We need a compact AC servo motor for the machine builders who buy our drives: small feeders, labelling heads, pick-and-place axes. They order it with the drive and a fitter bolts it on, often in a tight corner. Plan on 15,000 a year. It's a mid-priced product: cost matters, but a motor that comes back costs us more. We're a motor works, so the volume can carry dedicated tooling. Skilled assembly hands are scarce, though, so anything with electronics or plugs must be finished and tested on the bench before it goes on the motor.

It has to give 0.85 Nm at stall and 0.38 kW at 6000 rpm, peak at 3.4 Nm, and survive 10,000 rpm. No fan, no brake, 40 °C air, fed from our 400 V drive. Belts pull sideways on the shaft with 170 N at the middle of its end. Machines get splashed, so IP64 with the cables plugged in. The drive wants position, winding temperature and the motor's ratings over one digital cable that also brings 24 V.

It must fit existing machines: 55 mm square flange, spigot 40 j6 by 2.5 mm, four M5 screws on a 63 mm circle, plain shaft 9 k6 by 20 mm. Power comes on the usual six-pin plug with M23 x 1 thread, signals on a latched RJ45. With both cables leaving rearward, stay within 220 mm behind the flange, 65 mm wide and 115 mm high, and under 2.3 kg. The fitter must be able to send either cable to the rear or to either side, by hand, on the machine. If the electronics die, we want to swap them without touching the winding.

The designer's answer:

**What a 55 mm square has to deliver**

The rated point is 0.38 kW at 6000 rpm, so 377 / 628 rad/s = 0.60 Nm. The hard cases are heat at a 0.85 Nm stall with no fan, 3.4 Nm for moments, 10,000 rpm on the rotor, and 170 N on the shaft end. The flange fixes the section, so torque has to come from length and from using the whole square.

**The iron is the housing**

A separate aluminium tube round a smaller stack is the usual answer. It adds a piece, a shrink fit and a joint that the heat must cross. Instead the stator sheets take the full 55 mm outline, with corner reliefs for the mounting screws. They are clamped between two cast shields by four M3 x 90 screws, and painted. Ninety-six toothed sheets of 0.5 mm make 48 mm of active iron. Six plain sheets at each end have a 50 mm bore that centres a shield.

The price is that the stack's thickness now sets the bearing spacing. The stack is gauged in the bonding press and made up to 54 ±0.25 mm by a sheet more or less. A spring pin from each end bites the sheets' bare edges and earths them.

**Nine short coils**

A distributed winding needs long crossing end turns, which make no torque. Nine teeth with one coil each keep the end turns to 3.4 mm above the end insulators' bases. Each coil has 70 turns. At 0.42 mm over the enamel they need 70 x 0.42² = 12.3 mm² of about 15 mm² on each side of the tooth. The slot mouth is 2 mm wide, so the coils are wound in place through it.

I estimate 174 V between lines at 6000 rpm, well inside a 400 V drive. That gives √3 x 174 / 628 = 0.48 Nm/A: 0.86 Nm at 1.8 A, and 3.6 Nm at 7.5 A before saturation takes its share.

A film liner and a tee-shaped wedge close each slot. From wire to iron the path is 0.4 + 1.6 + 0.25 + 0.5 = 2.75 mm. Moulded PPS insulators guard the end turns.

**A rotor for 10,000 rpm**

Six poles of neodymium arcs are glued on a laminated core. Six poles against nine teeth cog every 20°, so the magnets lie in two rows stepped by 10°, which cancels most of it.

A 4.7 g magnet at 13 mm radius pulls outward with 67 N at 10,000 rpm. Six in a ring load the glass-epoxy sleeve with 67 x 6 / 2π = 64 N on 23.8 x 0.3 mm, or 9 MPa. The sleeve measures 29.2 mm in a 30 mm bore, which leaves 0.4 mm of air. Brass rings close the core and take the balancing cuts.

**Which bearing holds the shaft**

The bearing centres are 90 mm apart, and the belt pulls 25 mm ahead of the front one. The front bearing carries 170 x 115 / 90 = 217 N and the rear one 47 N. With 90 N from the spring, the 6001 sees 0.46 x 217 + 1.6 x 90 = 244 N, and (5100 / 244)³ = 9130 million turns make about 25,000 h at 6000 rpm. Grease life when hot must still be worked out. Bending in the C45 shaft at the front bearing is 4250 Nmm / 170 mm³ = 25 MPa.

If the front bearing located the shaft, its growth with heat would push on the encoder. So the rear bearing is held by shoulders and two circlips, and the front one slides against a wave spring of 66 N. At about 94 N/mm, ±0.25 mm of stack leaves 42 to just under 90 N.

The encoder is a bought optical unit with its own bearings. A flexure of 0.3 mm stainless strip holds it against turning but lets it follow the shaft.

**Two cables that must pass each other**

With both sockets on the centreline, the signal module would have to start behind the power receptacle. That moves it back 21.5 mm, to 217 mm behind the flange, before any power plug is fitted. So they stand side by side: the receptacle 13.3 mm to one side of the shaft, the module 10 mm to the other.

Fixed sockets would need a version for each direction. Both therefore turn through 270° on one shared swivel design. A hollow neck turns in a socket, with an O-ring, a ribbed rubber sleeve for friction and a snap ring that holds it in. A tooth meets a raised arc at each end, so the leads can't be wound up. The power leads are laid in already wound by the full range, and turning only slackens them.

**Electronics on a hot motor**

The board feeds the encoder, reads its tracks and the winding sensor, stores the ratings and talks to the drive. I expect it to reach about 100 °C, so its socket and headers are bought for 105 °C or more, and its other parts must be too. That leaves 5 °C on a guess, so the board must be measured at stall. A plastic hood would need separate screening, so the module's housing is zinc.

**Keeping splash out**

A separate shaft seal would add a piece and drag. IP64 means splash, not jets, so the front bearing's own rubbing lips seal the shaft. Eight O-rings and three flat gaskets close the other joints. Metal lands or pads set each gasket from 1 mm to 0.8 mm.

**Tooling that 15,000 a year can carry**

- Shields, encoder housing and cover are die-cast in A380, with 0.5 mm of stock on the shields' turned faces.
- The swivels' bases and necks, the module's housing and the threaded shell are die-cast zinc, which fills thin walls and small teeth.
- The stator sheets come off a progressive die, at 1.44 million a year.
- Insulators and contact insert are moulded. Gaskets and labels are cut on steel-rule dies.
- The tie screws are longer than the standard's, so they are cold-headed for us.

**Bench first, motor second**

The power receptacle is built with its five leads hanging from its neck, then snapped into its base on the rear shield. The phase leads are crimped to the winding while the stator stands off, and the stator goes onto the rear shield. The winding sensor's finished plug is passed through the rear wall on the way. The rotor enters from the front. Front shield and tie screws close the motor. The encoder housing follows, with the plug passed through its floor, then a slit bush round the plug's leads, then the encoder.

The module is closed and tested aside, with its harness attached, then snapped into its foot and plugged into the encoder. Direct current locks the rotor while its angle is stored in the module.

To change the module, take off the cover, unplug it, turn the power elbow away and turn the module 45° each way. That uncovers the foot's screws, which stand 17 mm from the swivel axis beside a hood of 13 mm half width. The new module must learn the rotor's angle again.

**Against the brief**

- Stall 0.85 Nm, unfanned, in 40 °C air: to be tested. This is the main risk: if the winding passes class F's 155 °C, the stack must grow. At about 4.2 Ω a phase, 1.8 A makes 3 x 1.8² x 4.2 = 41 W cold, and more when hot.
- 0.38 kW at 6000 rpm and 3.4 Nm peak: to be tested; the estimates cover the first. For the peak they leave 3.6 - 3.4 = 0.2 Nm for saturation, which must be worked out before release; if it takes more, the peak current must rise.
- 10,000 rpm: to be tested; the sleeve sees 9 MPa.
- 170 N on the shaft: met, 217 N at the front bearing and 25 MPa in the shaft, or 75 MPa with a threefold notch, against about 250 MPa in fatigue.
- IP64 with plugs mated: to be tested. The front recess can hold liquid if the shaft points up, and then only the bearing's lips and its close fit in the seat keep it out. If the fit leaks, the seat needs an O-ring; if the lips leak, the shaft needs a seal of its own.
- Position, temperature and ratings on one cable: the sensors, leads and board are there, but the board's circuit isn't part of this design; to be tested with the drive's firmware.
- Flange, shaft, M23 and RJ45: met, with spigot 40 x 2.5 mm, holes on 63 mm and shaft 9 x 20 mm. The connector block and the module's pad stand behind the two upper flange screws, so those need an angled key.
- Envelope: met, 195.4 of 220 mm behind the flange, about 56 of 65 mm wide, 102.5 of 115 mm high.
- Mass: met, about 2.0 of 2.3 kg.
- Cables to the rear or either side by hand: met for each cable by itself, missed for one pairing, with four catches. The power elbow's rearward stop leaves it 6° outward of straight back. It must be turned away before the module can swing. While the power cable leaves rearward, the signal cable can't leave on the receptacle's side, because the module would have to lie across the elbow. Raising the elbow's 25 mm barrel over the module would take 102.5 + 25 = 127.5 mm of height against 115, so I ask the buyer: can you do without that pairing? If not, the module must become more than 12.5 mm lower before release and the elbow pass over it; whether jack and board still fit is open, and the model has the module at its present height. With both facing rearward, only 1.9 mm separates the M23 thread from the hood, so the elbow may have to be turned outward a little to screw a plug on; to be tried with the usual plug.
- Bench-tested assemblies: met for module, bought encoder and winding sensor, missed for the receptacle: its earth lug can't pass the grommet's 1.4 mm holes, so it's crimped on the motor. Grommet and lug must go onto the leads on the bench, which isn't in the model yet. The sensor's plug is √(3.44² + 2.47²) = 4.2 mm across its corners. It couldn't pass a closed bush of 2.6 mm bore, and its two contacts would have to be clicked in on the motor. So the holes in both walls are 4.5 mm, the finished plug goes through them, and the bush is slit to be laid round the leads afterwards.
- Electronics swapped without touching the winding: met for the module; the encoder is also reached from behind.
- Cost: not costed; due before release.

design.py (build123d, millimetres) builds the pieces and their assembly, and ends with product, the parts list, where each made piece names the folder of its shop programs. Its other words: bodies: what moves as one, the first standing still; joins: how the copies of a body hold; joints: a tree, each at 0 in the pose drawn; after: joints that move first; holds_by: the pair that keeps a setting, or hand, or load; flexible: thin and springy; stops: copies that meet at the end of a range; cables: drawn only; order: each copy with the way it comes from, and how far; show: about six seconds of the product at work; stands: false if it is held, hung or bolted down; mounted: what a wall, door or bench holds; in_place: wound, tied or threaded where it sits; yearly: how many are made in a year; spec: the ratings, loads, sizes and flows of such a product; drives: what moves each axis. Part 1 of 3:

FILE: design.py
"""Compact AC servo motor, 55 mm flange: 0.85 Nm at stall, 0.38 kW at 6000 rpm, IP64.

Pieces on the shaft's axis are built along their own Z, which points to the rear; their Y is up.
"""

from functools import cache
from math import copysign, cos, radians, sin, sqrt, tan

from build123d import *


# Castings and screws
STOCK, BLOCK_STOCK, SHELL_STOCK = 0.5, 0.7, 0.3  # machining stock on cast faces
CAST_R = 0.6  # inside corners as cast
LEAD_IN = 0.4  # chamfer at the mouth of a seat
PITCH = {2: 0.4, 2.5: 0.45, 3: 0.5}
CLEARANCE = {2: 2.4, 2.5: 2.9, 3: 3.4}
THREAD_LEAD = 2  # pitches of thread past a screw's tip, and of drilled hole past the thread
DRILL_POINT = 140
CORD, CORD_GROOVE_W, CORD_GLAND = 1.5, 2.1, 1.15  # O-rings and their grooves
GASKET_T, GASKET_GAP = 1, 0.8  # flat gaskets, free and squeezed
WASHER_T, LUG_T = 0.4, 0.8  # under the earth screws
SCREW_LAND_D = 3.6  # lands round M2 screws, which clamp metal to metal and set the squeeze

# Body section and flange (IEC 60072 style: spigot 40 j6, four holes on a circle of 63)
SQUARE, FLAT, RELIEF_R, RELIEF_LEAN = 55, 36, 4.5, 0.3
HALF, AXIS_Z = SQUARE / 2, SQUARE / 2
SPIGOT_D, SPIGOT_H, MOUNT_CIRCLE, MOUNT_D, EAR_T = 40, 2.5, 63, 5.8, 10

# Front shield
SHIELD_L, SHIELD_DRAFT = 26, 0.5
MOUTH_D, RECESS_D, RECESS_L = 31.5, 30, 7
LIP_D, LIP_T = 22, 2  # the lips that back both bearings
FRONT_BEARING, REAR_BEARING, BALL_D = (12, 28, 8), (10, 26, 8), 4.76  # 6001 and 6000
WAVE_SPRING_X, WAVE_SPRING_H, WAVE_SPRING_FREE = RECESS_L + LIP_T, 2, 2.7
FRONT_BEARING_X = WAVE_SPRING_X + WAVE_SPRING_H
FRONT_WALL_T, FRONT_HUB_L, EAR_EDGE_R = 3, 20.2, 1

# Registers that centre both shields in the stator's end sheets, and the room for the end turns
REGISTER_D, REGISTER_PLAY, REGISTER_L, ROOM_R = 50, 0.1, 1.8, 23.5

# Stator: a painted stack of sheets, clamped between the shields with no housing round it.
# It is gauged under the bonding press and made up to 54 +-0.25 by a sheet more or less, which keeps the bearings' preload at 42 to 89 N.
SHEET_T, SHEETS, END_SHEETS, SHEET_STEEL = 0.5, 96, 6, "electrical steel M400-50A"
STACK_L, END_L = SHEETS * SHEET_T, END_SHEETS * SHEET_T
STACK_X = SHIELD_L + END_L
BOND_AT, BOND_D, BOND_L, BOND_REACH = (24, 14), 3, 32, 4  # a spring pin from each end earths every sheet and clocks a shield

# Its winding: 9 teeth, 70 turns of 0.375 wire on each, star connected, 174 V at 6000 rpm
TEETH, FIRST_TOOTH, STATOR_BORE_D = 9, 90, 30
TOOTH_W, SHOE_W, SHOE_R, SLOT_R, SLOT_CORNER_R = 5.2, 8.4, 15.8, 21, 0.5
PEG_R, PEG_D, PEG_HOLE_D, PEGS = 22.3, 1.5, 1.7, 3
LINER_T, LINER_LIP = 0.25, 2.1
WEDGE_FOOT_T, WEDGE_WEB_T, WEDGE_LAP, WEDGE_OVERHANG = 0.4, 0.6, 1.6, 2  # from wire to iron 2.8 of creepage at the slot's mouth
INSULATOR_D, INSULATOR_T, CHEEK_T, CHEEK_H, END_TURN_H, COIL_GAP = 46.4, 2.5, 0.9, 4.2, 3.4, 0.8
LINER_L = STACK_L + 2 * INSULATOR_T  # through both insulators, for 2.5 of creepage from wire to iron

# Rear shield
REAR_X, REAR_L, BLOCK_H = STACK_X + STACK_L + END_L, 32, 34  # the connector block's top, above the axis
REAR_WALL_T, REAR_HUB_Z, REAR_BEARING_Z, PILOT_D, PILOT_H, PILOT_PLAY = 6, 18, 21, 31, 2, 0.04
BORE_RING_D, BORE_RING_T, BORE_GROOVE_W = 27.2, 1.2, 1.3  # DIN 472 groove for a bore of 26
TIE_AT, TIE_SEAT_Z, TIE_NOTCH_W = (-24, 14), 25.5, 6.8
TIE_L, TIE_THREAD_L, TIE_LEAD_L = 90, 18, 12
WALL_CIRCLE, EARTH_R = 37, 18.8  # holes in the rear wall
WALL_SCREW_ANGLES, EARTH_ANGLE, SENSOR_HOLE_ANGLE, SENSOR_HOLE_D = (70, 250), 205, 30, 4.5  # passes the sensor's plug, 4.24 across its corners
LEAD_WAY_AT, LEAD_WAY_D, LEAD_WAY_FLOOR, WELL_FLOOR, WELL_CORE_L = (-11, 15.5), 8, 16, 24.4, 20
WELL_POCKET_CORNER, WELL_POCKET_R, WELL_POCKET_FLOOR = (-3.7, -4.5), 1.5, 18.5  # from the well's middle
LEADS, LEAD_D, GROMMET_CIRCLE, GROMMET_L, GROMMET_RIM_T = 5, 1.4, 4.4, 7, 1

# Rotor: 6 poles in two rows, stepped by half a cogging period, which leaves +-0.008 Nm of cogging
POLES, MAGNET_T, MAGNET_ARC, MAGNET_L, MAGNET_EDGE, ROW_STEP = 6, 2.5, 46, 23.8, 0.3, 10
CORE_D, CORE_SEAT_D, PRESS_FIT, RIB_H, RIB_W = 23.2, 14, 0.05, 0.6, 2.6
GLUE_T, ROTOR_SLEEVE_T = 0.1, 0.3  # the glue lies under the magnets and again under the sleeve
MAGNETS_D = CORE_D + 2 * (GLUE_T + MAGNET_T)
ROTOR_SLEEVE_BORE = MAGNETS_D + 2 * GLUE_T
BALANCE_D, BALANCE_T = 28, 2.5

# Shaft (end 9 k6 x 20 with a DIN 332 M3 centre hole)
SHAFT_END_D, SHAFT_END_L, SHAFT_END_THREAD_L = 9, 20, 9
COLLAR_D, REAR_SHOULDER_D, TAIL_D, ENCODER_SEAT_D = 16, 12.5, 8, 6
SHAFT_RING_D, SHAFT_RING_T, SHAFT_GROOVE_W = 9.6, 1, 1.1  # DIN 471 groove for a shaft of 10
BEARING_FIT, ENCODER_PLAY = 0.01, 0.01  # k5 seats in the bearings' bores, g6 in the encoder's
TAIL_X, ENCODER_SEAT_X, SHAFT_REAR_X = 112, 123.5, 135
TAIL_FLAT, TAIL_FLAT_L = 2.6, 6  # clocks the encoder's hub to the poles
REAR_BEARING_X = REAR_X + REAR_BEARING_Z

# Encoder housing, encoder and cover
CASE_X, CASE_L, CASE_DRAFT, PAD_H = REAR_X + REAR_L, 34, 0.7, 30.5
CASE_FLOOR_T, CASE_RING_D, PAD_SIDE = 3.5, 45.5, 25.2
CASE_SCREW_AT, CASE_SCREW_L, CASE_SEAT_Z, CASE_NOTCH_W, TIE_RELIEF_L = (-15, 22), 30, 22, 6.4, 1.5
SUPPORT_Z, SUPPORT_T, SUPPORT_SPAN, SUPPORT_SEATS, ENCODER_SPAN = 12, 0.3, 42.6, (48.2, 10), 28.5
SUPPORT_PLATE, SUPPORT_HOLE_D, SUPPORT_BEAMS, SUPPORT_BEAM_W, SUPPORT_SLOT_W, SUPPORT_TAB_W = (32.8, 24.6), 12, (22, 19.6), 0.6, 1, 3.2
ENCODER_D, ENCODER_L, ENCODER_FOOT_H, ENCODER_WEB_T, ENCODER_PLUG_AT, SENSOR_PLUG_AT = 36.5, 30, 1, 3, (6, -6), (12, 3)
ENCODER_X = CASE_X + SUPPORT_Z + SUPPORT_T
COVER_X, COVER_L, COVER_FLANGE_T, COVER_FLANGE_H, COVER_SCREW_GRID = CASE_X + CASE_L + GASKET_GAP, 31.2, 4.7, 35, (48, 28)
COVER_SIDE, COVER_ARM, COVER_TOP, COVER_FLAT, COVER_EDGE_R, COVER_COVE_R, COVER_WALL = 25.3, 9.5, 26.5, 18.3, 2.6, 4.3, 2.2
COVER_PAD_AT = (21.6, 11.6)  # inner corner of the pads that the cover's screws clamp

# Swivel, the same for connector and module; heights are from the top of the collar
SWIVEL_RANGE, SWIVEL_GAP, SWIVEL_D = 270, 2.6, 25.8
TOOTH_ARC, STOP_R, STOP_PLAY = 40, 14.3, 0.2  # tooth and stop bear 10 Nm
LAND_D, LAND_L, NECK_D, NECK_L, NECK_BORE_D, SWIVEL_PLAY = 22.4, 3.8, 19.2, 13.4, 14.5, 0.1
FRICTION_H, FRICTION_T, FRICTION_BITE, FRICTION_RIBS, FRICTION_RIB_W, WEB_T = 2.8, 0.9, 0.4, 10, 2.6, 4.4
KEYS, KEY_W, KEY_H, FUNNEL_D, FUNNEL_L = 5, 1.8, 0.5, 21.4, 1.6
SNAP_RING_T, SNAP_RING_W, SNAP_RING_GAP, SNAP_GROOVE_W = 1, 0.8, 25, 1.25
SWIVEL_L = LAND_L + FRICTION_H + WEB_T
STOP_ARC = 360 - SWIVEL_RANGE - TOOTH_ARC

# Power connector (M23 x 1 receptacle, six pins)
ELBOW_AT, ELBOW_HEADING = (96.5, -13.3, AXIS_Z + BLOCK_H), -6
BASE_W, BASE_H, BASE_SEAT_H, BASE_SCREW_GRID, BASE_HOLE_D = 28, 9.4, 2.5, 22.6, 22  # the usual M23 flange, holes on a circle of 32
BARREL_H, BARREL_D, BARREL_L, RIDGE_H, RIDGE_W = 28, 25, 22.7, 40.5, 10.5
BARREL_COLLAR_D, BARREL_COLLAR_L = 23.6, 1.5
ARCH_X, ARCH_W, ARCH_TOP, ARCH_RISE = 10.7, 10, 37, 1.2
HOLLOW_W, HOLLOW_TOP, HOLLOW_FLOOR, CHIN_X = 7, 34.5, 10.3, 13
SHELL_X, SHELL_SEAT_D, SHELL_SEAT_PITCH, SHELL_BORE_D, SHELL_STEP_Z = 16, 20, 0.75, 17, 11.5
SHELL_RELIEF_L, SHELL_MOUTH_L = 1.3, 1.6  # the elbow's thread is relieved at both ends, and clears the shell's run-out
SHELL_L, SHELL_SHOULDER_Z, SHELL_THREAD_Z, THREAD_D, THREAD_PITCH, NOSE_D, NOSE_BORE_D = 25.5, 9.8, 19.6, 23, 1, 21.6, 19.6
EARTH_BOSS_X, EARTH_BOSS_D, INSERT_KEY_ANGLE, INSERT_KEY_R, INSERT_KEY_W = -2.5, 6.4, 150, 7.3, 1.6  # inside the elbow
# Each pin stands in a well and its crimp in a chamber: 3 of air and 4.5 of creepage at least
INSERT_Z, INSERT_FACE_Z, INSERT_MOUTH_Z, PIN_HOLE_D, PIN_WELL_D, PIN_WELL_L, PIN_CHAMBER_D = -4, 13, 25.3, 2.37, 4, 2.5, 2.9
PINS, PIN_CIRCLE, PIN_D, PIN_TIP_L, PIN_TIP_R = 6, 11, 2, 13, 0.8
PIN_COLLAR_D, PIN_COLLAR_T, PIN_SHANK_D, PIN_SHANK_L = 2.9, 1, 2.4, 6  # knurled where it lies in the insert
PIN_BARREL_D, PIN_BARREL_L, PIN_HOLLOW_D, PIN_HOLLOW_L = 2.2, 4.5, 1.4, 4
EARTH_PIN, EARTH_LEAD = 3, 1.5  # the earth pin stands so far ahead, makes first and breaks last

# Interface module
FOOT_AT, MODULE_RANGE = (131, 10, AXIS_Z + PAD_H), (-100.5, 169.5)
FOOT_W, FOOT_H, FOOT_SCREW_GRID, FOOT_HOLE_D, FOOT_HOLE_DEPTH, FOOT_GLAND = 30, 2.4, 24, 25.4, 12, 0.8
MODULE_AT = (*FOOT_AT[:2], FOOT_AT[2] + FOOT_H + SWIVEL_GAP)
HOOD_FRONT, HOOD_TOP_FRONT, HOOD_REAR, HOOD_W, HOOD_TOP_W, HOOD_H = -14.5, -9.5, 52.4, 26, 25, 39.5
LEDGE_REAR, LEDGE_H, PANEL_X, PANEL, HOOD_EDGE_R, HOOD_COLLAR_H = 56.6, 11.3, 20, (47, 13.4, 0.4), 0.9, 0.8
CHEEK_TIP_X, CHEEK_FOOT_Z, CHEEK_DEPTH, BAND_X, BAND_H, BAND_T = 15.5, 33.3, 0.5, (-10, 42), 3.8, 0.2  # on both sides of the hood
HOOD_WALL, HOOD_REAR_WALL, SKIRT_T, FLOOR_T, FLOOR_SEAT_H = 2.1, 3, 0.9, 3, 1.7
FLOOR_SCREWS = [(x, side * y) for x, y in ((-10.2, 9.1), (52.6, 8.6)) for side in (-1, 1)]
FLOOR_RIB_AT, FLOOR_RIB = (20.5, 8.85), (51, 1.8, 9)
SOCKET_H, SHROUD_L, SHROUD_W, SHROUD_FLAT, SHROUD_H, SHROUD_WALL = 25.5, 11.2, 24.6, 19, 20, 1.5
STUD_Z, STUD_D, STUD_H, STUD_EDGE = 7.3, 3.6, 0.9, 0.4
WINDOW, SHROUD_SCREW_SPAN = (12.8, 16), 16.8
JACK, JACK_PROUD, JACK_EAR_T = (12.4, 15.6, 15.7), 3.8, 0.5  # so far above the shroud's floor that a plug's latch ends at the rim
BOARD_FRONT, BOARD_REAR, BOARD_W, BOARD_T, BOARD_Z, BOARD_HOLE_D = -5.2, 48.4, 20.4, 1.6, 14.6, 2.2
BOARD_POSTS, ENCODER_HEADER_AT, JACK_HEADER_AT = [(10, 7), (29, -7)], (0, 0), (8.5, 0.6)
ENCODER_WAYS, JACK_WAYS, SENSOR_WAYS = 14, 6, 2
PLUG_PITCH, PLUG_T, PLUG_H, PLUG_DEPTH, HEADER_T, HEADER_H = 1.27, 3.4, 6.4, 4, 5.7, 5.6  # two-row plugs and headers

LABEL_T = 0.15
RATING_PLATE, RATING_X, CODE_LABEL, CODE_X = (42, 28), 52.5, (51, 25.5), 53.5
WARNING_D, WARNING_X, HEAT_SIDE, HEAT_AT = 20, 12.6, 26, (97.3, 22.8)

UP = (Align.CENTER, Align.CENTER, Align.MIN)
DOWN = (Align.CENTER, Align.CENTER, Align.MAX)


def polar(r, angle):
    return r * cos(radians(angle)), r * sin(radians(angle))


def turned(point, angle):
    """A corner (x, y) or (x, y, radius), turned about the origin."""
    x, y, *radius = point
    c, s = polar(1, angle)
    return (x * c - y * s, x * s + y * c, *radius)


def mirrored(corners):
    """The corners of one side, and back along their mirror image in Y."""
    return [*corners, *[(x, -y, *radius) for x, y, *radius in reversed(corners)]]


def quartered(corners):
    """The corners of the first quadrant, mirrored into the other three."""
    return mirrored([*corners, *[(-x, y, *radius) for x, y, *radius in reversed(corners)]])


def grid(width, height):
    return quartered([(width / 2, height / 2)])


def outline(*corners):
    """A closed outline through corners (x, y) or (x, y, radius)."""
    with BuildSketch() as sketch:
        Polygon(*[corner[:2] for corner in corners], align=None)
        for x, y, radius in (corner for corner in corners if len(corner) == 3):
            fillet(sketch.vertices().sort_by_distance((x, y, 0))[0], radius)
    return sketch.sketch


def section(*corners):
    """A half section (r, z), to be revolved about Z."""
    return Plane.XZ * outline(*corners)


def inside(contour):
    """The half section between a contour and the axis."""
    return section((0, contour[0][1]), *contour, (0, contour[-1][1]))


def sunk(sketch, top, bottom, draft):
    """A sketch drawn down from one level to another, narrowing by its draft."""
    with BuildPart() as upright:
        extrude(sketch, top - bottom, taper=draft)
    return upright.part.mirror(Plane.XY.offset(top / 2))


def cast_spigot(r, face, tip):
    """The half section of a spigot as cast on a face, with stock, draft and a fillet at its root."""
    rim, root = r + STOCK, face + (1 if tip < face else -1)
    return inside([(rim, tip), (rim + 0.15, face, CAST_R), (rim + 1.2, face), (rim + 1.2, root)])


def open_slot(at, width, heading, length=8):
    """A round-ended notch that runs out of the piece from a screw's place."""
    with BuildSketch() as sketch:
        with Locations(Location(at, heading)):
            SlotCenterPoint((length / 2, 0), (0, 0), width)
    return sketch.sketch


def thread_depths(d, engaged):
    """How deep a blind hole is tapped and drilled for a screw that goes so far in."""
    tapped = engaged + THREAD_LEAD * PITCH[d]
    return tapped, tapped + THREAD_LEAD * PITCH[d]


def tapped_hole(d, engaged):
    """A blind tapped hole, from the origin down."""
    tapped, drilled = thread_depths(d, engaged)
    core = (d - PITCH[d]) / 2
    with BuildPart() as hole:
        revolve(section((0, 0), (d / 2, 0), (d / 2, -tapped), (core, -tapped), (core, -drilled),
                        (0, -drilled - core / tan(radians(DRILL_POINT / 2)))), Axis.Z)
    return hole.part


def drilled_hole(d, depth):
    """A blind hole with its drill's point, from the origin down."""
    with BuildPart() as hole:
        revolve(section((0, 0), (d / 2, 0), (d / 2, -depth), (0, -depth - d / 2 / tan(radians(DRILL_POINT / 2)))), Axis.Z)
    return hole.part


# The square of the body, with a relief at each corner for the mounting screws
BODY_CORNERS = quartered([(HALF, FLAT / 2 - RELIEF_LEAN, 1), (FLAT / 2, FLAT / 2, RELIEF_R), (FLAT / 2 - RELIEF_LEAN, HALF, 1)])
TIES = [turned(TIE_AT, 90 * k) for k in range(4)]
TIE_NOTCH_HEADINGS = (180, 225, 315, 0)
BONDS = FRONT_BOND, REAR_BOND = [turned(BOND_AT, 180 * k) for k in range(2)]
CASE_SCREWS = [turned(CASE_SCREW_AT, 180 * k) for k in range(2)]
WALL_SCREWS = [polar(WALL_CIRCLE / 2, angle) for angle in WALL_SCREW_ANGLES]
EARTH_AT, SENSOR_HOLE_AT = polar(EARTH_R, EARTH_ANGLE), polar(WALL_CIRCLE / 2, SENSOR_HOLE_ANGLE)
TOOTH_ANGLES = [FIRST_TOOTH + 360 * k / TEETH for k in range(TEETH)]


# ---------------------------------------------------------------- front shield

REGISTER_R, REGISTER_END = (REGISTER_D - REGISTER_PLAY) / 2, SHIELD_L + REGISTER_L
SPIGOT_CONTOUR = [(SPIGOT_D / 2 - 0.5, -SPIGOT_H), (SPIGOT_D / 2, 0.5 - SPIGOT_H), (SPIGOT_D / 2, 0), (42, 0)]
RECESS_CONTOUR = [(MOUTH_D / 2, -SPIGOT_H), (MOUTH_D / 2, -1), (RECESS_D / 2, 0), (RECESS_D / 2, RECESS_L), (LIP_D / 2 - 1, RECESS_L)]
REGISTER_CONTOUR = [(REGISTER_R - 0.25, REGISTER_END), (REGISTER_R, REGISTER_END - 0.5), (REGISTER_R, SHIELD_L), (46, SHIELD_L)]
FRONT_SEAT_R = FRONT_BEARING[1] / 2
FRONT_SEAT_CONTOUR = [(FRONT_SEAT_R + 0.5, FRONT_HUB_L), (FRONT_SEAT_R, FRONT_HUB_L - 0.5),
                      (FRONT_SEAT_R, WAVE_SPRING_X), (LIP_D / 2, WAVE_SPRING_X), (LIP_D / 2, RECESS_L - 1)]
TIE_ENGAGED = TIE_L - (REAR_X + TIE_SEAT_Z - SHIELD_L)


@cache
def front_shield_casting():
    front, rear = -SPIGOT_H - STOCK, REGISTER_END + STOCK
    seat_r = FRONT_SEAT_R - STOCK
    with BuildPart() as casting:
        with BuildSketch(Plane.XY.offset(-STOCK)):
            RectangleRounded(SQUARE, SQUARE, 2)
        extrude(amount=EAR_T + STOCK, taper=SHIELD_DRAFT)
        fillet(casting.edges().group_by(Axis.Z)[-1], EAR_EDGE_R)
        extrude(Pos(0, 0, -STOCK) * outline(*BODY_CORNERS), SHIELD_L + 2 * STOCK, taper=SHIELD_DRAFT)
        revolve(cast_spigot(SPIGOT_D / 2, -STOCK, front), Axis.Z)
        revolve(cast_spigot(REGISTER_R, SHIELD_L + STOCK, rear), Axis.Z)
        # Shaft recess, lip, bearing seat and the pocket round the hub
        revolve(inside([
            (RECESS_D / 2 - STOCK + 0.2, front), (RECESS_D / 2 - STOCK - 0.2, RECESS_L - STOCK, CAST_R),
            (LIP_D / 2 - STOCK - 0.15, RECESS_L - STOCK), (LIP_D / 2 - STOCK, WAVE_SPRING_X + STOCK),
            (seat_r - 0.2, WAVE_SPRING_X + STOCK, CAST_R), (seat_r + 0.2, FRONT_HUB_L),
            (17, FRONT_HUB_L, 0.8), (17.6, FRONT_WALL_T, 1), (ROOM_R - 0.6, FRONT_WALL_T, 1), (ROOM_R, rear)]), Axis.Z, mode=Mode.SUBTRACT)
        with Locations((0, 0, -STOCK)):
            with PolarLocations(MOUNT_CIRCLE / 2, 4, 45):
                Cone(MOUNT_D / 2 - 0.4, MOUNT_D / 2 - 0.15, EAR_T + STOCK, align=UP, mode=Mode.SUBTRACT)
    return casting.part


def make_front_shield():
    with BuildPart() as shield:
        add(front_shield_casting())
        revolve(section((0, -SPIGOT_H), *SPIGOT_CONTOUR, (42, -5), (0, -5)), Axis.Z, mode=Mode.SUBTRACT)
        revolve(section((0, REGISTER_END), *REGISTER_CONTOUR, (46, 35), (0, 35)), Axis.Z, mode=Mode.SUBTRACT)
        revolve(inside(RECESS_CONTOUR), Axis.Z, mode=Mode.SUBTRACT)
        revolve(inside(FRONT_SEAT_CONTOUR), Axis.Z, mode=Mode.SUBTRACT)
        with PolarLocations(MOUNT_CIRCLE / 2, 4, 45):
            Hole(MOUNT_D / 2, EAR_T + 1)
        with Locations(*[(*at, SHIELD_L) for at in TIES]):
            add(tapped_hole(3, TIE_ENGAGED), mode=Mode.SUBTRACT)
        with Locations((*FRONT_BOND, SHIELD_L)):
            add(drilled_hole(BOND_D, BOND_REACH + 1), mode=Mode.SUBTRACT)
    return shield.part


# ---------------------------------------------------------------- rear shield

REAR_WALL_Z, REAR_LIP_Z, PILOT_END = REAR_L - REAR_WALL_T, REAR_BEARING_Z + REAR_BEARING[2], REAR_L + PILOT_H
REAR_REGISTER_CONTOUR = [(r, SHIELD_L - z) for r, z in REGISTER_CONTOUR]
REAR_SEAT_R = REAR_BEARING[1] / 2
REAR_SEAT_CONTOUR = [(REAR_SEAT_R + LEAD_IN, REAR_HUB_Z), (REAR_SEAT_R, REAR_HUB_Z + LEAD_IN),
                     (REAR_SEAT_R, REAR_LIP_Z), (LIP_D / 2, REAR_LIP_Z), (LIP_D / 2, PILOT_END + 1)]
PILOT_R = (PILOT_D - PILOT_PLAY) / 2
PILOT_CONTOUR = [(PILOT_R - 0.4, PILOT_END), (PILOT_R, PILOT_END - 0.4), (PILOT_R, REAR_L), (46, REAR_L)]
BASE_ON_BLOCK = (ELBOW_AT[1], ELBOW_AT[0] - REAR_X)
BASE_SCREWS = [(BASE_ON_BLOCK[0] + x, BASE_ON_BLOCK[1] + z) for x, z in grid(BASE_SCREW_GRID, BASE_SCREW_GRID)]
BASE_ENGAGED, CASE_ENGAGED = 8 - BASE_SEAT_H, CASE_SCREW_L - CASE_SEAT_Z


def on_top(x, height, z):
    """A place on an upper face of a housing, with its Z pointing up."""
    return Location((x, height, z), (-90, 0, 0))


def well_core():
    """The well under the connector, the way of the leads, and a pocket and two pins in the block's thick side."""
    with BuildPart() as core:
        with Locations(on_top(BASE_ON_BLOCK[0], WELL_FLOOR, BASE_ON_BLOCK[1])):
            Cone(BASE_HOLE_D / 2 - 0.3, BASE_HOLE_D / 2 + 0.3, WELL_CORE_L, align=UP)
        with Locations(*[on_top(x, WELL_FLOOR, z) for x, z in BASE_SCREWS if x < BASE_ON_BLOCK[0]]):
            Cone(1, 1.4, WELL_CORE_L, align=UP)
        with BuildSketch(on_top(LEAD_WAY_AT[0], WELL_FLOOR, LEAD_WAY_AT[1])):
            Circle(LEAD_WAY_D / 2)
        extrude(amount=LEAD_WAY_FLOOR - WELL_FLOOR, taper=1)
        with BuildSketch(on_top(BASE_ON_BLOCK[0], WELL_FLOOR, BASE_ON_BLOCK[1])) as pocket:
            Circle(BASE_HOLE_D / 2 - 0.5)
            with Locations(WELL_POCKET_CORNER):
                Rectangle(BASE_HOLE_D, BASE_HOLE_D, align=(Align.MAX, Align.MIN), mode=Mode.INTERSECT)
            fillet(pocket.vertices(), WELL_POCKET_R)
        extrude(amount=WELL_POCKET_FLOOR - WELL_FLOOR, taper=2)
    return core.part


@cache
def rear_shield_casting():
    front, rear, end = -REGISTER_L - STOCK, REAR_L + STOCK, PILOT_END + STOCK
    top, seat_r = BLOCK_H + BLOCK_STOCK, REAR_SEAT_R - STOCK
    with BuildPart() as casting:
        # The connector block fills one corner relief and stands above the top
        block = [(FLAT / 2 - 2 * RELIEF_LEAN, top), (-HALF, top)]
        extrude(Pos(0, 0, -STOCK) * outline(*BODY_CORNERS[:2], *block, *BODY_CORNERS[6:]), rear + STOCK, taper=SHIELD_DRAFT)
        revolve(cast_spigot(REGISTER_R, -STOCK, front), Axis.Z)
        revolve(cast_spigot(PILOT_R, rear, end), Axis.Z)
        # Room for the end turns, hub and bearing seat
        revolve(inside([
            (ROOM_R, front), (ROOM_R - 0.7, REAR_WALL_Z, 0.8), (15.6, REAR_WALL_Z),
            (15.2, REAR_HUB_Z), (seat_r + 0.2, REAR_HUB_Z), (seat_r - 0.2, REAR_LIP_Z - STOCK, CAST_R),
            (LIP_D / 2 - STOCK + 0.1, REAR_LIP_Z - STOCK), (LIP_D / 2 - STOCK - 0.2, end)]), Axis.Z, mode=Mode.SUBTRACT)
        add(well_core(), mode=Mode.SUBTRACT)
        with Locations(*[(*at, -STOCK) for at in TIES]):
            Cone(1.55, 1.3, TIE_LEAD_L, align=UP, mode=Mode.SUBTRACT)  # cored leads of the tie screws' holes
        add(sunk(outline((1.2, 24.3, 2), (10.6, 24.3, 2), (10.6, 30.2, 2), (1.2, 30.2, 2)), rear, 5, 1), mode=Mode.SUBTRACT)  # lightens the block
        add(sunk(open_slot(TIE_AT, TIE_NOTCH_W - 0.3, 180), rear, TIE_SEAT_Z + 0.3, 2), mode=Mode.SUBTRACT)
    return casting.part


def make_rear_shield():
    with BuildPart() as shield:
        add(rear_shield_casting())
        split(bisect_by=Plane.ZX.offset(BLOCK_H), keep=Keep.BOTTOM)
        revolve(section((0, -REGISTER_L), *REAR_REGISTER_CONTOUR, (46, -5), (0, -5)), Axis.Z, mode=Mode.SUBTRACT)
        revolve(section((0, PILOT_END), *PILOT_CONTOUR, (46, 40), (0, 40)), Axis.Z, mode=Mode.SUBTRACT)
        revolve(inside(REAR_SEAT_CONTOUR), Axis.Z, mode=Mode.SUBTRACT)
        with Locations((0, 0, REAR_BEARING_Z)):
            Cylinder(BORE_RING_D / 2, BORE_GROOVE_W, align=DOWN, mode=Mode.SUBTRACT)
        for at, heading in zip(TIES, TIE_NOTCH_HEADINGS):
            extrude(Pos(0, 0, TIE_SEAT_Z) * open_slot(at, TIE_NOTCH_W, heading), REAR_L - TIE_SEAT_Z, mode=Mode.SUBTRACT)
        with Locations(*TIES):
            Hole(CLEARANCE[3] / 2, REAR_L)
        with Locations(Location((*REAR_BOND, 0), (180, 0, 0))):
            add(drilled_hole(BOND_D, BOND_REACH + 1), mode=Mode.SUBTRACT)
        with Locations((0, 0, REAR_L)):
            with Locations(*WALL_SCREWS, EARTH_AT):
                Hole(3 / 2, REAR_WALL_T + 1)
            with Locations(SENSOR_HOLE_AT):
                Hole(SENSOR_HOLE_D / 2, REAR_WALL_T + 1)
            with Locations(*CASE_SCREWS):
                add(tapped_hole(3, CASE_ENGAGED), mode=Mode.SUBTRACT)
        with Locations(*[on_top(x, BLOCK_H, z) for x, z in BASE_SCREWS]):
            add(tapped_hole(3, BASE_ENGAGED), mode=Mode.SUBTRACT)
    return shield.part


# ---------------------------------------------------------------- stator

HALF_SLOT = 180 / TEETH
COIL_R = (SHOE_R + LINER_T + WEDGE_FOOT_T, SLOT_R - LINER_T)
WEDGE_L = LINER_L + 2 * WEDGE_OVERHANG


def slot_corners(inset=0):
    """One slot, along X between two teeth: from its opening round the first tooth to the yoke, and back."""
    shoe, flank, bottom = SHOE_R + inset, TOOTH_W / 2 + inset, SLOT_R - inset
    side = [(SHOE_R - 2.5, SHOE_W / 2), (shoe, SHOE_W / 2), (shoe, flank), (bottom, flank)]
    corners = mirrored([turned(corner, -HALF_SLOT) for corner in side])
    return [*corners[:4], (bottom / cos(radians(HALF_SLOT)), 0), *corners[4:]]


def stator_slot():
    corners = slot_corners()
    return [(*corner, 0.3) if k in (1, 7) else (*corner, SLOT_CORNER_R) if 1 < k < 7 else corner for k, corner in enumerate(corners)]


def make_stator_sheet():
    with BuildPart() as sheet:
        with BuildSketch():
            add(outline(*BODY_CORNERS))
            Circle(STATOR_BORE_D / 2, mode=Mode.SUBTRACT)
            with PolarLocations(0, TEETH, FIRST_TOOTH + HALF_SLOT):
                add(outline(*stator_slot()), mode=Mode.SUBTRACT)
            with PolarLocations(PEG_R, PEGS, FIRST_TOOTH):
                Circle(PEG_HOLE_D / 2, mode=Mode.SUBTRACT)
            with Locations(*TIES):
                Circle(CLEARANCE[3] / 2, mode=Mode.SUBTRACT)
            with Locations(*BONDS):
                Circle(BOND_D / 2, mode=Mode.SUBTRACT)
        extrude(amount=SHEET_T)
    return sheet.part


def make_end_sheet():
    """A sheet without teeth, whose bore takes a shield's register."""
    with BuildPart() as sheet:
        with BuildSketch():
            add(outline(*BODY_CORNERS))
            Circle(REGISTER_D / 2, mode=Mode.SUBTRACT)
            with Locations(*TIES):
                Circle(CLEARANCE[3] / 2, mode=Mode.SUBTRACT)
            with Locations(*BONDS):
                Circle(BOND_D / 2, mode=Mode.SUBTRACT)
        extrude(amount=SHEET_T)
    return sheet.part


def make_bonding_pin():
    """A slotted spring pin as it sits, a little into the bare edges of the sheets."""
    with BuildPart() as pin:
        add(make_ring(BOND_D - 1.2, BOND_D + 0.04, BOND_L, outer_edge=0.4))
        Box(BOND_D, 0.3, BOND_L, align=(Align.MIN, Align.CENTER, Align.MIN), mode=Mode.SUBTRACT)
    return pin.part


def liner_corners(inset):
    """A face of the slot liner, from the tip of one lip to the tip of the other."""
    tip = turned((SHOE_R + inset, TOOTH_W / 2 + LINER_LIP), -HALF_SLOT)
    return [tip, *[(*corner, SLOT_CORNER_R - inset) for corner in slot_corners(inset)[2:7]], (tip[0], -tip[1])]


def make_slot_liner():
    with BuildPart() as liner:
        extrude(outline(*liner_corners(0), *reversed(liner_corners(LINER_T))), LINER_L)
    return liner.part


def wedge_corners():
    """A tee whose foot lies on both lips of the liner and shuts the slot, and whose web stands between the two phases."""
    (top, bottom), tip, web = COIL_R, TOOTH_W / 2 + LINER_LIP - WEDGE_LAP, WEDGE_WEB_T / 2
    foot, (c, s) = top - WEDGE_FOOT_T, polar(1, HALF_SLOT)
    side = [turned((foot, tip), -HALF_SLOT), turned((top, tip), -HALF_SLOT), ((top - web * s) / c, -web), (bottom / c - web, -web)]
    return [(foot / c, 0), *mirrored(side)]


def make_slot_wedge():
    with BuildPart() as wedge:
        extrude(outline(*wedge_corners()), WEDGE_L)
    return wedge.part


def make_end_insulator():
    with BuildPart() as insulator:
        with BuildSketch():
            Circle(INSULATOR_D / 2)
            Circle(STATOR_BORE_D / 2, mode=Mode.SUBTRACT)
            with PolarLocations(0, TEETH, FIRST_TOOTH + HALF_SLOT):
                add(outline(*slot_corners(-0.05)), mode=Mode.SUBTRACT)
        extrude(amount=INSULATOR_T)
        # A closed wall stands between the end turns and the shield, and a cheek on each tooth keeps them from the rotor
        with BuildSketch(Plane.XY.offset(INSULATOR_T)):
            RegularPolygon(SLOT_R + 0.05 + CHEEK_T, TEETH, major_radius=False, rotation=FIRST_TOOTH + HALF_SLOT)
            RegularPolygon(SLOT_R + 0.05, TEETH, major_radius=False, rotation=FIRST_TOOTH + HALF_SLOT, mode=Mode.SUBTRACT)
            with PolarLocations(SHOE_R - 0.05 - CHEEK_T / 2, TEETH, FIRST_TOOTH):
                Rectangle(CHEEK_T, SHOE_W)
            with PolarLocations(STATOR_BORE_D / 2 + CHEEK_T / 2, TEETH, FIRST_TOOTH):
                Rectangle(CHEEK_T, TOOTH_W - 2 * LINER_T)  # keeps the cheek's thickness behind the bore
            Circle(INSULATOR_D / 2, mode=Mode.INTERSECT)
            Circle(STATOR_BORE_D / 2, mode=Mode.SUBTRACT)
        extrude(amount=CHEEK_H, taper=0.5)
        with PolarLocations(PEG_R, PEGS, FIRST_TOOTH):
            Cylinder(PEG_D / 2, 2, align=DOWN)
    return insulator.part


def make_coil():
    """The winding of one tooth, which lies along X."""
    with BuildPart() as coil:
        for r in COIL_R:
            with BuildSketch(Plane.YZ.offset(r)):
                RectangleRounded(2 * r * tan(radians(HALF_SLOT)) - COIL_GAP, LINER_L + 2 * END_TURN_H, 3)
        loft(ruled=True)
        with BuildSketch(Plane.YZ):
            Rectangle(TOOTH_W + 2 * LINER_T, LINER_L)
        extrude(amount=SLOT_R, mode=Mode.SUBTRACT)
    return coil.part


def make_sleeved(d, length):
    """A sensor or a crimp in its insulating sleeve, lying along Y on z = 0."""
    with BuildPart() as sleeved:
        with Locations((0, 0, d / 2)):
            Box(d, length, d)
        fillet(sleeved.edges().filter_by(Axis.Y), d / 3)
    return sleeved.part


def make_lead_bush():
    """Lines the hole of the sensor's leads through both walls; slit, to be laid round them once their plug has passed."""
    r, length = SENSOR_HOLE_D / 2 + 0.05, REAR_WALL_T + CASE_FLOOR_T + 0.5
    with BuildPart() as bush:
        revolve(section((1.3, -length), (r - 0.3, -length), (r, 1 - length), (r, 0), (r + 0.6, 0), (r + 0.6, 1, 0.4), (1.3, 1)), Axis.Z)
        Box(4, 0.2, 3 * length, align=(Align.MIN, Align.CENTER, Align.CENTER), mode=Mode.SUBTRACT)
    return bush.part


GROMMET_ANGLES = [48 + 360 * k / LEADS for k in range(LEADS)]


def make_lead_grommet():
    """Lines the way from the well to the winding, and grips each lead in a hole of its own."""
    r = LEAD_WAY_D / 2
    with BuildPart() as grommet:
        revolve(inside([(r - 0.4, -GROMMET_L), (r, 1 - GROMMET_L), (r, 0), (r + 0.8, 0), (r + 0.8, GROMMET_RIM_T, 0.4)]), Axis.Z)
        with PolarLocations(GROMMET_CIRCLE / 2, LEADS, GROMMET_ANGLES[0]):
            Hole(LEAD_D / 2)
    return grommet.part


def make_earth_lug():
    with BuildPart() as lug:
        with BuildSketch():
            Circle(2.75)
            Rectangle(3, 9, align=(Align.CENTER, Align.MIN))
            Circle(1.6, mode=Mode.SUBTRACT)
        extrude(amount=LUG_T)
        with Locations((0, 6.75, 1.5)):
            Cylinder(1.5, 4.5, rotation=(90, 0, 0))
            Cylinder(0.75, 4.5, rotation=(90, 0, 0), mode=Mode.SUBTRACT)
    return lug.part


# ---------------------------------------------------------------- rotor

CORE_END = STACK_X + STACK_L + BALANCE_T
SHAFT_RING_X = REAR_BEARING_X + REAR_BEARING[2]
ENCODER_ENGAGED = 10 - ENCODER_WEB_T
# Each step of the shaft: diameter, from, to
SHAFT_STEPS = [
    (SHAFT_END_D, -SHAFT_END_L, 0),
    (FRONT_BEARING[0] + BEARING_FIT, 0, FRONT_BEARING_X + FRONT_BEARING[2]),
    (COLLAR_D + PRESS_FIT, FRONT_BEARING_X + FRONT_BEARING[2], STACK_X),
    (CORE_SEAT_D + PRESS_FIT, STACK_X, CORE_END + 1),  # knurled under the core
    (REAR_SHOULDER_D, CORE_END + 1, REAR_BEARING_X),
    (REAR_BEARING[0] + BEARING_FIT, REAR_BEARING_X, TAIL_X),
    (TAIL_D, TAIL_X, ENCODER_SEAT_X),
    (ENCODER_SEAT_D - ENCODER_PLAY, ENCODER_SEAT_X, SHAFT_REAR_X),
]
CENTRE_D = 4.4


def shaft_contour(steps, way):
    """The shaft's contour from one end up to the collar; way is the direction of travel along Z."""
    contour = []
    for d, *ends in steps:
        start, end = ends[::way]
        contour += [(d / 2 - LEAD_IN, start), (d / 2, start + way * LEAD_IN), (d / 2, end)]
    return contour


def make_shaft():
    front, rear = shaft_contour(SHAFT_STEPS[:3], 1), shaft_contour(SHAFT_STEPS[:2:-1], -1)
    with BuildPart() as shaft:
        revolve(inside([*front, *reversed(rear)]), Axis.Z)
        with BuildSketch(Plane.XY.offset(SHAFT_RING_X)):
            Circle(REAR_SHOULDER_D / 2)
            Circle(SHAFT_RING_D / 2, mode=Mode.SUBTRACT)
        extrude(amount=SHAFT_GROOVE_W, mode=Mode.SUBTRACT)
        for end, engaged in ((Location((0, 0, -SHAFT_END_L), (180, 0, 0)), SHAFT_END_THREAD_L), (Location((0, 0, SHAFT_REAR_X)), ENCODER_ENGAGED)):
            with Locations(end):
                add(tapped_hole(3, engaged), mode=Mode.SUBTRACT)
                Cone(0, CENTRE_D / 2, CENTRE_D / 2 / tan(radians(30)), align=DOWN, mode=Mode.SUBTRACT)
        with Locations((0, TAIL_FLAT, SHAFT_REAR_X)):
            Box(ENCODER_SEAT_D, 1, TAIL_FLAT_L, align=(Align.CENTER, Align.MIN, Align.MAX), mode=Mode.SUBTRACT)
    return shaft.part


def make_rotor_sheet():
    with BuildPart() as sheet:
        with BuildSketch():
            Circle(CORE_D / 2)
            with PolarLocations(CORE_D / 2, POLES, 180 / POLES):
                RectangleRounded(2 * RIB_H, RIB_W, 0.3)  # ribs that space the magnets
            Circle(CORE_SEAT_D / 2, mode=Mode.SUBTRACT)
        extrude(amount=SHEET_T)
    return sheet.part


def make_magnet():
    inner, outer, edge = CORE_D / 2 + GLUE_T, MAGNETS_D / 2, MAGNET_EDGE
    with BuildPart() as magnet:
        revolve(Rot(0, 0, -MAGNET_ARC / 2) * section((inner, 0), (outer - edge, 0), (outer, edge), (outer, MAGNET_L - edge),
                                                     (outer - edge, MAGNET_L), (inner, MAGNET_L)), Axis.Z, MAGNET_ARC)
    return magnet.part


def make_ring(bore, outside, width, inner_edge=0, outer_edge=0):
    """A plain ring on z = 0, with chamfers at its bore or its rim."""
    with BuildPart() as ring:
        Cylinder(outside / 2, width, align=UP)
        Hole(bore / 2)
        for d, edge in ((bore, inner_edge), (outside, outer_edge)):
            if edge:
                chamfer([e for e in ring.edges().filter_by(GeomType.CIRCLE) if abs(2 * e.radius - d) < 0.001], edge)
    return ring.part


def make_front_balance_ring():
    return make_ring(COLLAR_D, BALANCE_D, BALANCE_T, inner_edge=LEAD_IN)


def make_rear_balance_ring():
    return make_ring(CORE_SEAT_D, BALANCE_D, BALANCE_T, inner_edge=LEAD_IN)


def make_rotor_sleeve():
    return make_ring(ROTOR_SLEEVE_BORE, ROTOR_SLEEVE_BORE + 2 * ROTOR_SLEEVE_T, STACK_L)


def make_inner_ring(bore, outside, width):
    """A bearing's inner ring with its set of balls."""
    pitch_r = (bore + outside) / 4
    with BuildPart() as ring:
        add(make_ring(bore, bore + 5.1, width, inner_edge=0.3))
        with Locations((0, 0, width / 2)):
            with PolarLocations(pitch_r, round(0.8 * pitch_r)):
                Sphere(BALL_D / 2, rotation=(0, 90, 0))
    return ring.part


def make_outer_ring(bore, outside, width, seal_gap=0.3):
    """A bearing's outer ring with its raceway and its two seals."""
    pitch_r = (bore + outside) / 4
    with BuildPart() as ring:
        add(make_ring(bore + 5.1 + 2 * seal_gap, outside, width, outer_edge=0.3))
        with Locations((0, 0, width / 2)):
            Cylinder(pitch_r + 1.4, width - 1.6, mode=Mode.SUBTRACT)
            Torus(pitch_r, BALL_D / 2 + 0.02, mode=Mode.SUBTRACT)
    return ring.part


def make_wave_spring(bore=21, outside=27.6, thickness=0.4, waves=3):
    """Drawn at its free height, with its crests in the lip and in the bearing that they press."""
    rise, pressed = (WAVE_SPRING_H - thickness) / 2, (WAVE_SPRING_FREE - WAVE_SPRING_H) / 2
    rims = [Edge.make_spline([(*polar(d / 2, a), rise + (rise + pressed) * cos(radians(waves * a))) for a in range(0, 360, 10)], periodic=True)
            for d in (bore, outside)]
    with BuildPart() as spring:
        add(Solid.extrude(Face.make_surface_from_curves(*rims), (0, 0, thickness)))
    return spring.part


def make_circlip(bore, outside, thickness, lug_r):
    """A split retaining ring with its two eyes."""
    with BuildPart() as ring:
        with BuildSketch():
            Circle(outside / 2)
            Circle(bore / 2, mode=Mode.SUBTRACT)
            with Locations((lug_r, 2.4), (lug_r, -2.4)):
                Circle(1.5)
                Circle(0.7, mode=Mode.SUBTRACT)
            Rectangle(outside, 1.8, align=(Align.MIN, Align.CENTER), mode=Mode.SUBTRACT)
        extrude(amount=thickness)
    return ring.part


# ---------------------------------------------------------------- encoder housing, encoder and cover

FOOT_ON_PAD = (FOOT_AT[1], FOOT_AT[0] - CASE_X)
FOOT_SCREWS = [(FOOT_ON_PAD[0] + x, FOOT_ON_PAD[1] + z) for x, z in grid(FOOT_SCREW_GRID, FOOT_SCREW_GRID)]
SUPPORT_SCREWS = [(side * SUPPORT_SPAN / 2, 0) for side in (-1, 1)]
ENCODER_SCREWS = [(0, side * ENCODER_SPAN / 2) for side in (-1, 1)]
COVER_SCREWS = grid(*COVER_SCREW_GRID)
FOOT_ENGAGED, SUPPORT_ENGAGED, COVER_ENGAGED = 6 - FOOT_H, 4 - SUPPORT_T, 10 - COVER_FLANGE_T - GASKET_GAP
CASE_NOTCH_HEADINGS = (180, 0)


def case_room():
    """The room round the encoder, which passes inside the two long screws."""
    half = [(24.5, -9.5, 2), (24.5, 9.5, 2), (21.5, 9.5, 1), (16.3, 14.7, 2), (16.3, 23.5, 1.5), (-9, 23.5, 2), (-9, 21, 1), (-21, 9.5, 1)]
    return outline(*half, *[turned(corner, 180) for corner in half])


def foot_core():
    """The hole for the module's foot as cast."""
    with BuildPart() as core:
        with Locations(on_top(FOOT_ON_PAD[0], PAD_H - FOOT_HOLE_DEPTH, FOOT_ON_PAD[1])):
            Cone(FOOT_HOLE_D / 2 - 0.48, FOOT_HOLE_D / 2 - 0.22, FOOT_HOLE_DEPTH + 3, align=UP)
    return core.part


@cache
def case_casting():
    flat, top, rear = FLAT / 2, PAD_H + 2 * STOCK, CASE_L + STOCK
    with BuildPart() as casting:
        add(sunk(outline(
            (HALF, -flat, 1.2), (HALF, flat, 1.2), (PAD_SIDE, flat, 0.7),
            (PAD_SIDE, top, 1.5), (-flat, top, 2.5), (-flat, flat, 0.7), (-HALF, flat, 1.2),
            (-HALF, -flat, 1.2), (-flat, -flat, 0.7), (-flat, -HALF, 1.2), (flat, -HALF, 1.2), (flat, -flat, 0.7)), rear, -STOCK, CASE_DRAFT))
        add(sunk(case_room(), rear, CASE_FLOOR_T, 1), mode=Mode.SUBTRACT)
        # Bosses for the torque support
        for angle in (0, 180):
            extrude(Location((0, 0, CASE_FLOOR_T), angle) * outline(*mirrored([(18, -3.4, 2), (25.5, -3.4)])),
                    SUPPORT_Z + STOCK - CASE_FLOOR_T, taper=2)
        revolve(inside([(PILOT_D / 2 - 0.45, -STOCK), (PILOT_D / 2 - 0.25, CASE_FLOOR_T)]), Axis.Z, mode=Mode.SUBTRACT)
        add(foot_core(), mode=Mode.SUBTRACT)
        for at in CASE_SCREWS:
            revolve(Pos(*at) * inside([(1.55, -STOCK), (1.25, CASE_L / 2), (1.55, rear)]), Axis((*at, 0), (0, 0, 1)), mode=Mode.SUBTRACT)
        with Locations((14.5, 27, -STOCK)):
            Cone(2.5, 2.2, 4.5, align=UP, mode=Mode.SUBTRACT)  # lightens the pad
        # Reliefs that face the tie screws' heads in the sides
        for angle in (0, 180):
            extrude(Location((0, 0, -STOCK), angle) * open_slot((TIE_AT[0], TIE_AT[1] - 0.7), TIE_NOTCH_W - 1.4, 180),
                    TIE_RELIEF_L + STOCK, taper=3, mode=Mode.SUBTRACT)
    return casting.part

def make_encoder_housing():
    with BuildPart() as case:
        add(case_casting())
        split(bisect_by=Plane.XY, keep=Keep.TOP)
        split(bisect_by=Plane.XY.offset(CASE_L), keep=Keep.BOTTOM)
        split(bisect_by=Plane.ZX.offset(PAD_H), keep=Keep.BOTTOM)
        Hole(PILOT_D / 2, CASE_FLOOR_T)
        Cone(PILOT_D / 2 + LEAD_IN, PILOT_D / 2, LEAD_IN, align=UP, mode=Mode.SUBTRACT)
        with BuildSketch():
            Circle((CASE_RING_D + CORD_GROOVE_W) / 2)
            Circle((CASE_RING_D - CORD_GROOVE_W) / 2, mode=Mode.SUBTRACT)
        extrude(amount=CORD_GLAND, mode=Mode.SUBTRACT)
        for at, heading in zip(CASE_SCREWS, CASE_NOTCH_HEADINGS):
            extrude(Pos(0, 0, CASE_SEAT_Z) * open_slot(at, CASE_NOTCH_W, heading), CASE_L - CASE_SEAT_Z, mode=Mode.SUBTRACT)
        with Locations(*CASE_SCREWS):
            Hole(CLEARANCE[3] / 2, CASE_L)
        with Locations(*WALL_SCREWS):
            Hole(CLEARANCE[3] / 2, CASE_FLOOR_T)
        with Locations(SENSOR_HOLE_AT):
            Hole(SENSOR_HOLE_D / 2, CASE_FLOOR_T)
        with Locations(*[(*at, CASE_L) for at in COVER_SCREWS]):
            add(tapped_hole(2.5, COVER_ENGAGED), mode=Mode.SUBTRACT)
        extrude(Pos(0, 0, SUPPORT_Z) * outline(*grid(*SUPPORT_SEATS)), 2 * STOCK, mode=Mode.SUBTRACT)
        with Locations(*[(*at, SUPPORT_Z) for at in SUPPORT_SCREWS]):
            add(tapped_hole(2.5, SUPPORT_ENGAGED), mode=Mode.SUBTRACT)
        with Locations(on_top(FOOT_ON_PAD[0], PAD_H, FOOT_ON_PAD[1])):
            Cylinder(FOOT_HOLE_D / 2, FOOT_HOLE_DEPTH - 1, align=DOWN, mode=Mode.SUBTRACT)
        with Locations(*[on_top(x, PAD_H, z) for x, z in FOOT_SCREWS]):
            add(tapped_hole(2.5, FOOT_ENGAGED), mode=Mode.SUBTRACT)
    return case.part


def make_torque_support():
    """A flexure: the housing holds two of its slender beams and the encoder the other two.
    It gives 50 to 80 N/mm across the shaft and less along it, and holds 700 Nm/rad against turning."""
    slots = [size - 2 * SUPPORT_BEAM_W - SUPPORT_SLOT_W for size in SUPPORT_PLATE]
    with BuildPart() as support:
        with BuildSketch():
            RectangleRounded(*SUPPORT_PLATE, 0.8)
            Rectangle(SUPPORT_SPAN, SUPPORT_TAB_W)
            Rectangle(SUPPORT_TAB_W, ENCODER_SPAN)
            for d, rim, places in ((2.5, 2.6, SUPPORT_SCREWS), (2, 2.2, ENCODER_SCREWS)):
                with Locations(*places):
                    Circle(rim)
                    Circle(d / 2 + 0.1, mode=Mode.SUBTRACT)
            Circle(SUPPORT_HOLE_D / 2, mode=Mode.SUBTRACT)
            with GridLocations(0, slots[1], 1, 2):
                SlotOverall(SUPPORT_BEAMS[0], SUPPORT_SLOT_W, mode=Mode.SUBTRACT)
            with GridLocations(slots[0], 0, 2, 1):
                SlotOverall(SUPPORT_BEAMS[1], SUPPORT_SLOT_W, rotation=90, mode=Mode.SUBTRACT)
        extrude(amount=SUPPORT_T)
    return support.part


ENCODER_HUB_D, ENCODER_FLOOR_Z = 10, SHAFT_REAR_X - ENCODER_X


def plug_width(ways):
    return ways / 2 * PLUG_PITCH + 1.2


def make_encoder_body():
    with BuildPart() as body:
        with Locations((0, 0, ENCODER_FOOT_H)):
            Cylinder(ENCODER_D / 2, ENCODER_L, align=UP)
        chamfer(body.edges().filter_by(GeomType.CIRCLE), 0.8)
        with Locations(*ENCODER_SCREWS):
            Cylinder(2.25, ENCODER_FOOT_H, align=UP)
            Hole(2 / 2, 6)
        Hole(ENCODER_HUB_D / 2 + 0.05, ENCODER_FLOOR_Z + ENCODER_WEB_T + 0.05)
        Hole(3.1)
        for at, ways in ((ENCODER_PLUG_AT, ENCODER_WAYS), (SENSOR_PLUG_AT, SENSOR_WAYS)):
            with Locations((*at, ENCODER_FOOT_H + ENCODER_L)):
                Box(plug_width(ways), PLUG_T, PLUG_DEPTH, align=DOWN, mode=Mode.SUBTRACT)
    return body.part


def make_encoder_hub():
    with BuildPart() as hub:
        bore = ENCODER_SEAT_D / 2
        revolve(section((bore + 0.4, 0), (ENCODER_HUB_D / 2, 0), (ENCODER_HUB_D / 2, ENCODER_FLOOR_Z + ENCODER_WEB_T),
                        (CLEARANCE[3] / 2, ENCODER_FLOOR_Z + ENCODER_WEB_T),
                        (CLEARANCE[3] / 2, ENCODER_FLOOR_Z), (bore, ENCODER_FLOOR_Z), (bore, 0.4)), Axis.Z)
        with Locations((0, TAIL_FLAT + ENCODER_PLAY, ENCODER_FLOOR_Z)):
            Box(ENCODER_SEAT_D, 1, TAIL_FLAT_L - 0.5, align=(Align.CENTER, Align.MIN, Align.MAX))
    return hub.part


def cover_section(wall=0):
    side, arm, flat, top = (size - wall for size in (COVER_SIDE, COVER_ARM, COVER_FLAT, COVER_TOP))
    edge = COVER_EDGE_R - wall / 2
    return outline(*quartered([(side, arm, edge), (flat, arm, COVER_COVE_R + wall / 3), (flat, top, edge)]))


COVER_PARTING = -GASKET_GAP - SHELL_STOCK


@cache
def cover_casting():
    joint = Pos(0, 0, COVER_PARTING)
    with BuildPart() as casting:
        extrude(joint * cover_section(), COVER_L - COVER_PARTING, taper=1)
        fillet(casting.edges().group_by(Axis.Z)[-1], 1.5)
        with BuildSketch(Plane.XY.offset(COVER_PARTING)):
            RectangleRounded(SQUARE, COVER_FLANGE_H, 1.5)
        extrude(amount=COVER_FLANGE_T - COVER_PARTING, taper=1.5)
        extrude(joint * cover_section(COVER_WALL), COVER_L - COVER_WALL - COVER_PARTING, taper=1, mode=Mode.SUBTRACT)
        # Two webs carry the gasket past the notches of the long screws
        for angle in (0, 180):
            add(sunk(Rot(0, 0, angle) * outline((-17, 11.2), (-6.6, 21), (-6.6, 25), (-10.6, 25), (-10.6, 21.6), (-14, 18.4), (-17, 18.4)),
                     COVER_L - COVER_WALL, COVER_PARTING, 1))
    return casting.part


def make_cover():
    with BuildPart() as cover:
        add(cover_casting())
        split(bisect_by=Plane.XY.offset(-GASKET_GAP), keep=Keep.TOP)
        # The gasket's face lies back between four corner pads
        with BuildSketch():
            Rectangle(2 * COVER_PAD_AT[0], 2 * SQUARE)
            Rectangle(2 * SQUARE, 2 * COVER_PAD_AT[1])
        extrude(amount=-GASKET_GAP, mode=Mode.SUBTRACT)
        with Locations(*COVER_SCREWS):
            Hole(CLEARANCE[2.5] / 2, COVER_FLANGE_T)
    return cover.part


GASKET_CORNER = [size - 0.2 for size in COVER_PAD_AT]
COVER_GASKET_RIM = quartered([(HALF - 0.2, GASKET_CORNER[1], 0.5), (*GASKET_CORNER, 0.4), (GASKET_CORNER[0], COVER_FLANGE_H / 2 - 0.2, 1),
                              (COVER_FLAT - 0.5, COVER_FLANGE_H / 2 - 0.2, 1), (COVER_FLAT - 0.5, COVER_TOP - 0.2, 2)])
COVER_GASKET_WINDOW = [turned(corner, angle) for angle in (0, 180)
                       for corner in ((24, -7.5, 1), (24, 7.5, 1), (20, 7.5, 1), (14.6, 14, 1),
                                      (14.6, 23.1, 1), (-8, 23.1, 1), (-8, 20.6, 1), (-21, 7.5, 1))]


def make_cover_gasket():
    with BuildPart() as gasket:
        with BuildSketch():
            add(outline(*COVER_GASKET_RIM))
            add(outline(*COVER_GASKET_WINDOW), mode=Mode.SUBTRACT)
        extrude(amount=GASKET_T)
    return gasket.part


# ---------------------------------------------------------------- swivel

LAND_R, NECK_R = (LAND_D - SWIVEL_PLAY) / 2, (NECK_D - SWIVEL_PLAY) / 2
NECK_CONTOUR = [(NECK_R - 0.4, -NECK_L), (NECK_R, 0.4 - NECK_L), (NECK_R, -LAND_L),
                (LAND_R - 0.2, -LAND_L), (LAND_R, 0.2 - LAND_L), (LAND_R, 0.1), (LAND_R + 0.4, 0.1)]
# Grooves of the neck: radius, lower flank, width
NECK_GROOVES = [(LAND_D / 2 - CORD_GLAND, -(LAND_L + CORD_GROOVE_W) / 2, CORD_GROOVE_W),
                (NECK_D / 2 - SNAP_RING_W - 0.1, -SWIVEL_L - SNAP_GROOVE_W - 0.05, SNAP_GROOVE_W)]
# The funnel catches the snap ring wherever it hangs in its groove, and closes it
SOCKET_CONTOUR = [(LAND_D / 2 + 0.4, SWIVEL_GAP), (LAND_D / 2 + 0.4, 0), (LAND_D / 2, -0.7), (LAND_D / 2, -LAND_L - FRICTION_H),
                  (FUNNEL_D / 2, -LAND_L - FRICTION_H), (NECK_D / 2, -LAND_L - FRICTION_H - FUNNEL_L), (NECK_D / 2, -SWIVEL_L)]
SOCKET_L = SWIVEL_L + SNAP_RING_T


def cast_neck(heading=0):
    """The hollow neck's outside as cast, with the keyways of the friction sleeve and the tooth that ends its swing."""
    with BuildPart() as neck:
        revolve(inside([(LAND_R + 0.35, SWIVEL_GAP), (LAND_R + 0.25, -LAND_L - 0.3),
                        (NECK_R + 0.4, -LAND_L - 0.3), (NECK_R + 0.25, -NECK_L)]), Axis.Z)
        with BuildSketch(Plane.XY.offset(-NECK_L)):
            with PolarLocations(NECK_R - KEY_H - 0.15, KEYS):
                Rectangle(2, KEY_W + 0.3, align=(Align.MIN, Align.CENTER))
        extrude(amount=NECK_L - LAND_L, taper=0.7, mode=Mode.SUBTRACT)
        tooth = section((10, STOP_PLAY), (STOP_R - 0.1, STOP_PLAY), (STOP_R, SWIVEL_GAP), (10, SWIVEL_GAP))
        revolve(Rot(0, 0, heading - TOOTH_ARC / 2) * tooth, Axis.Z, TOOTH_ARC)
    return neck.part
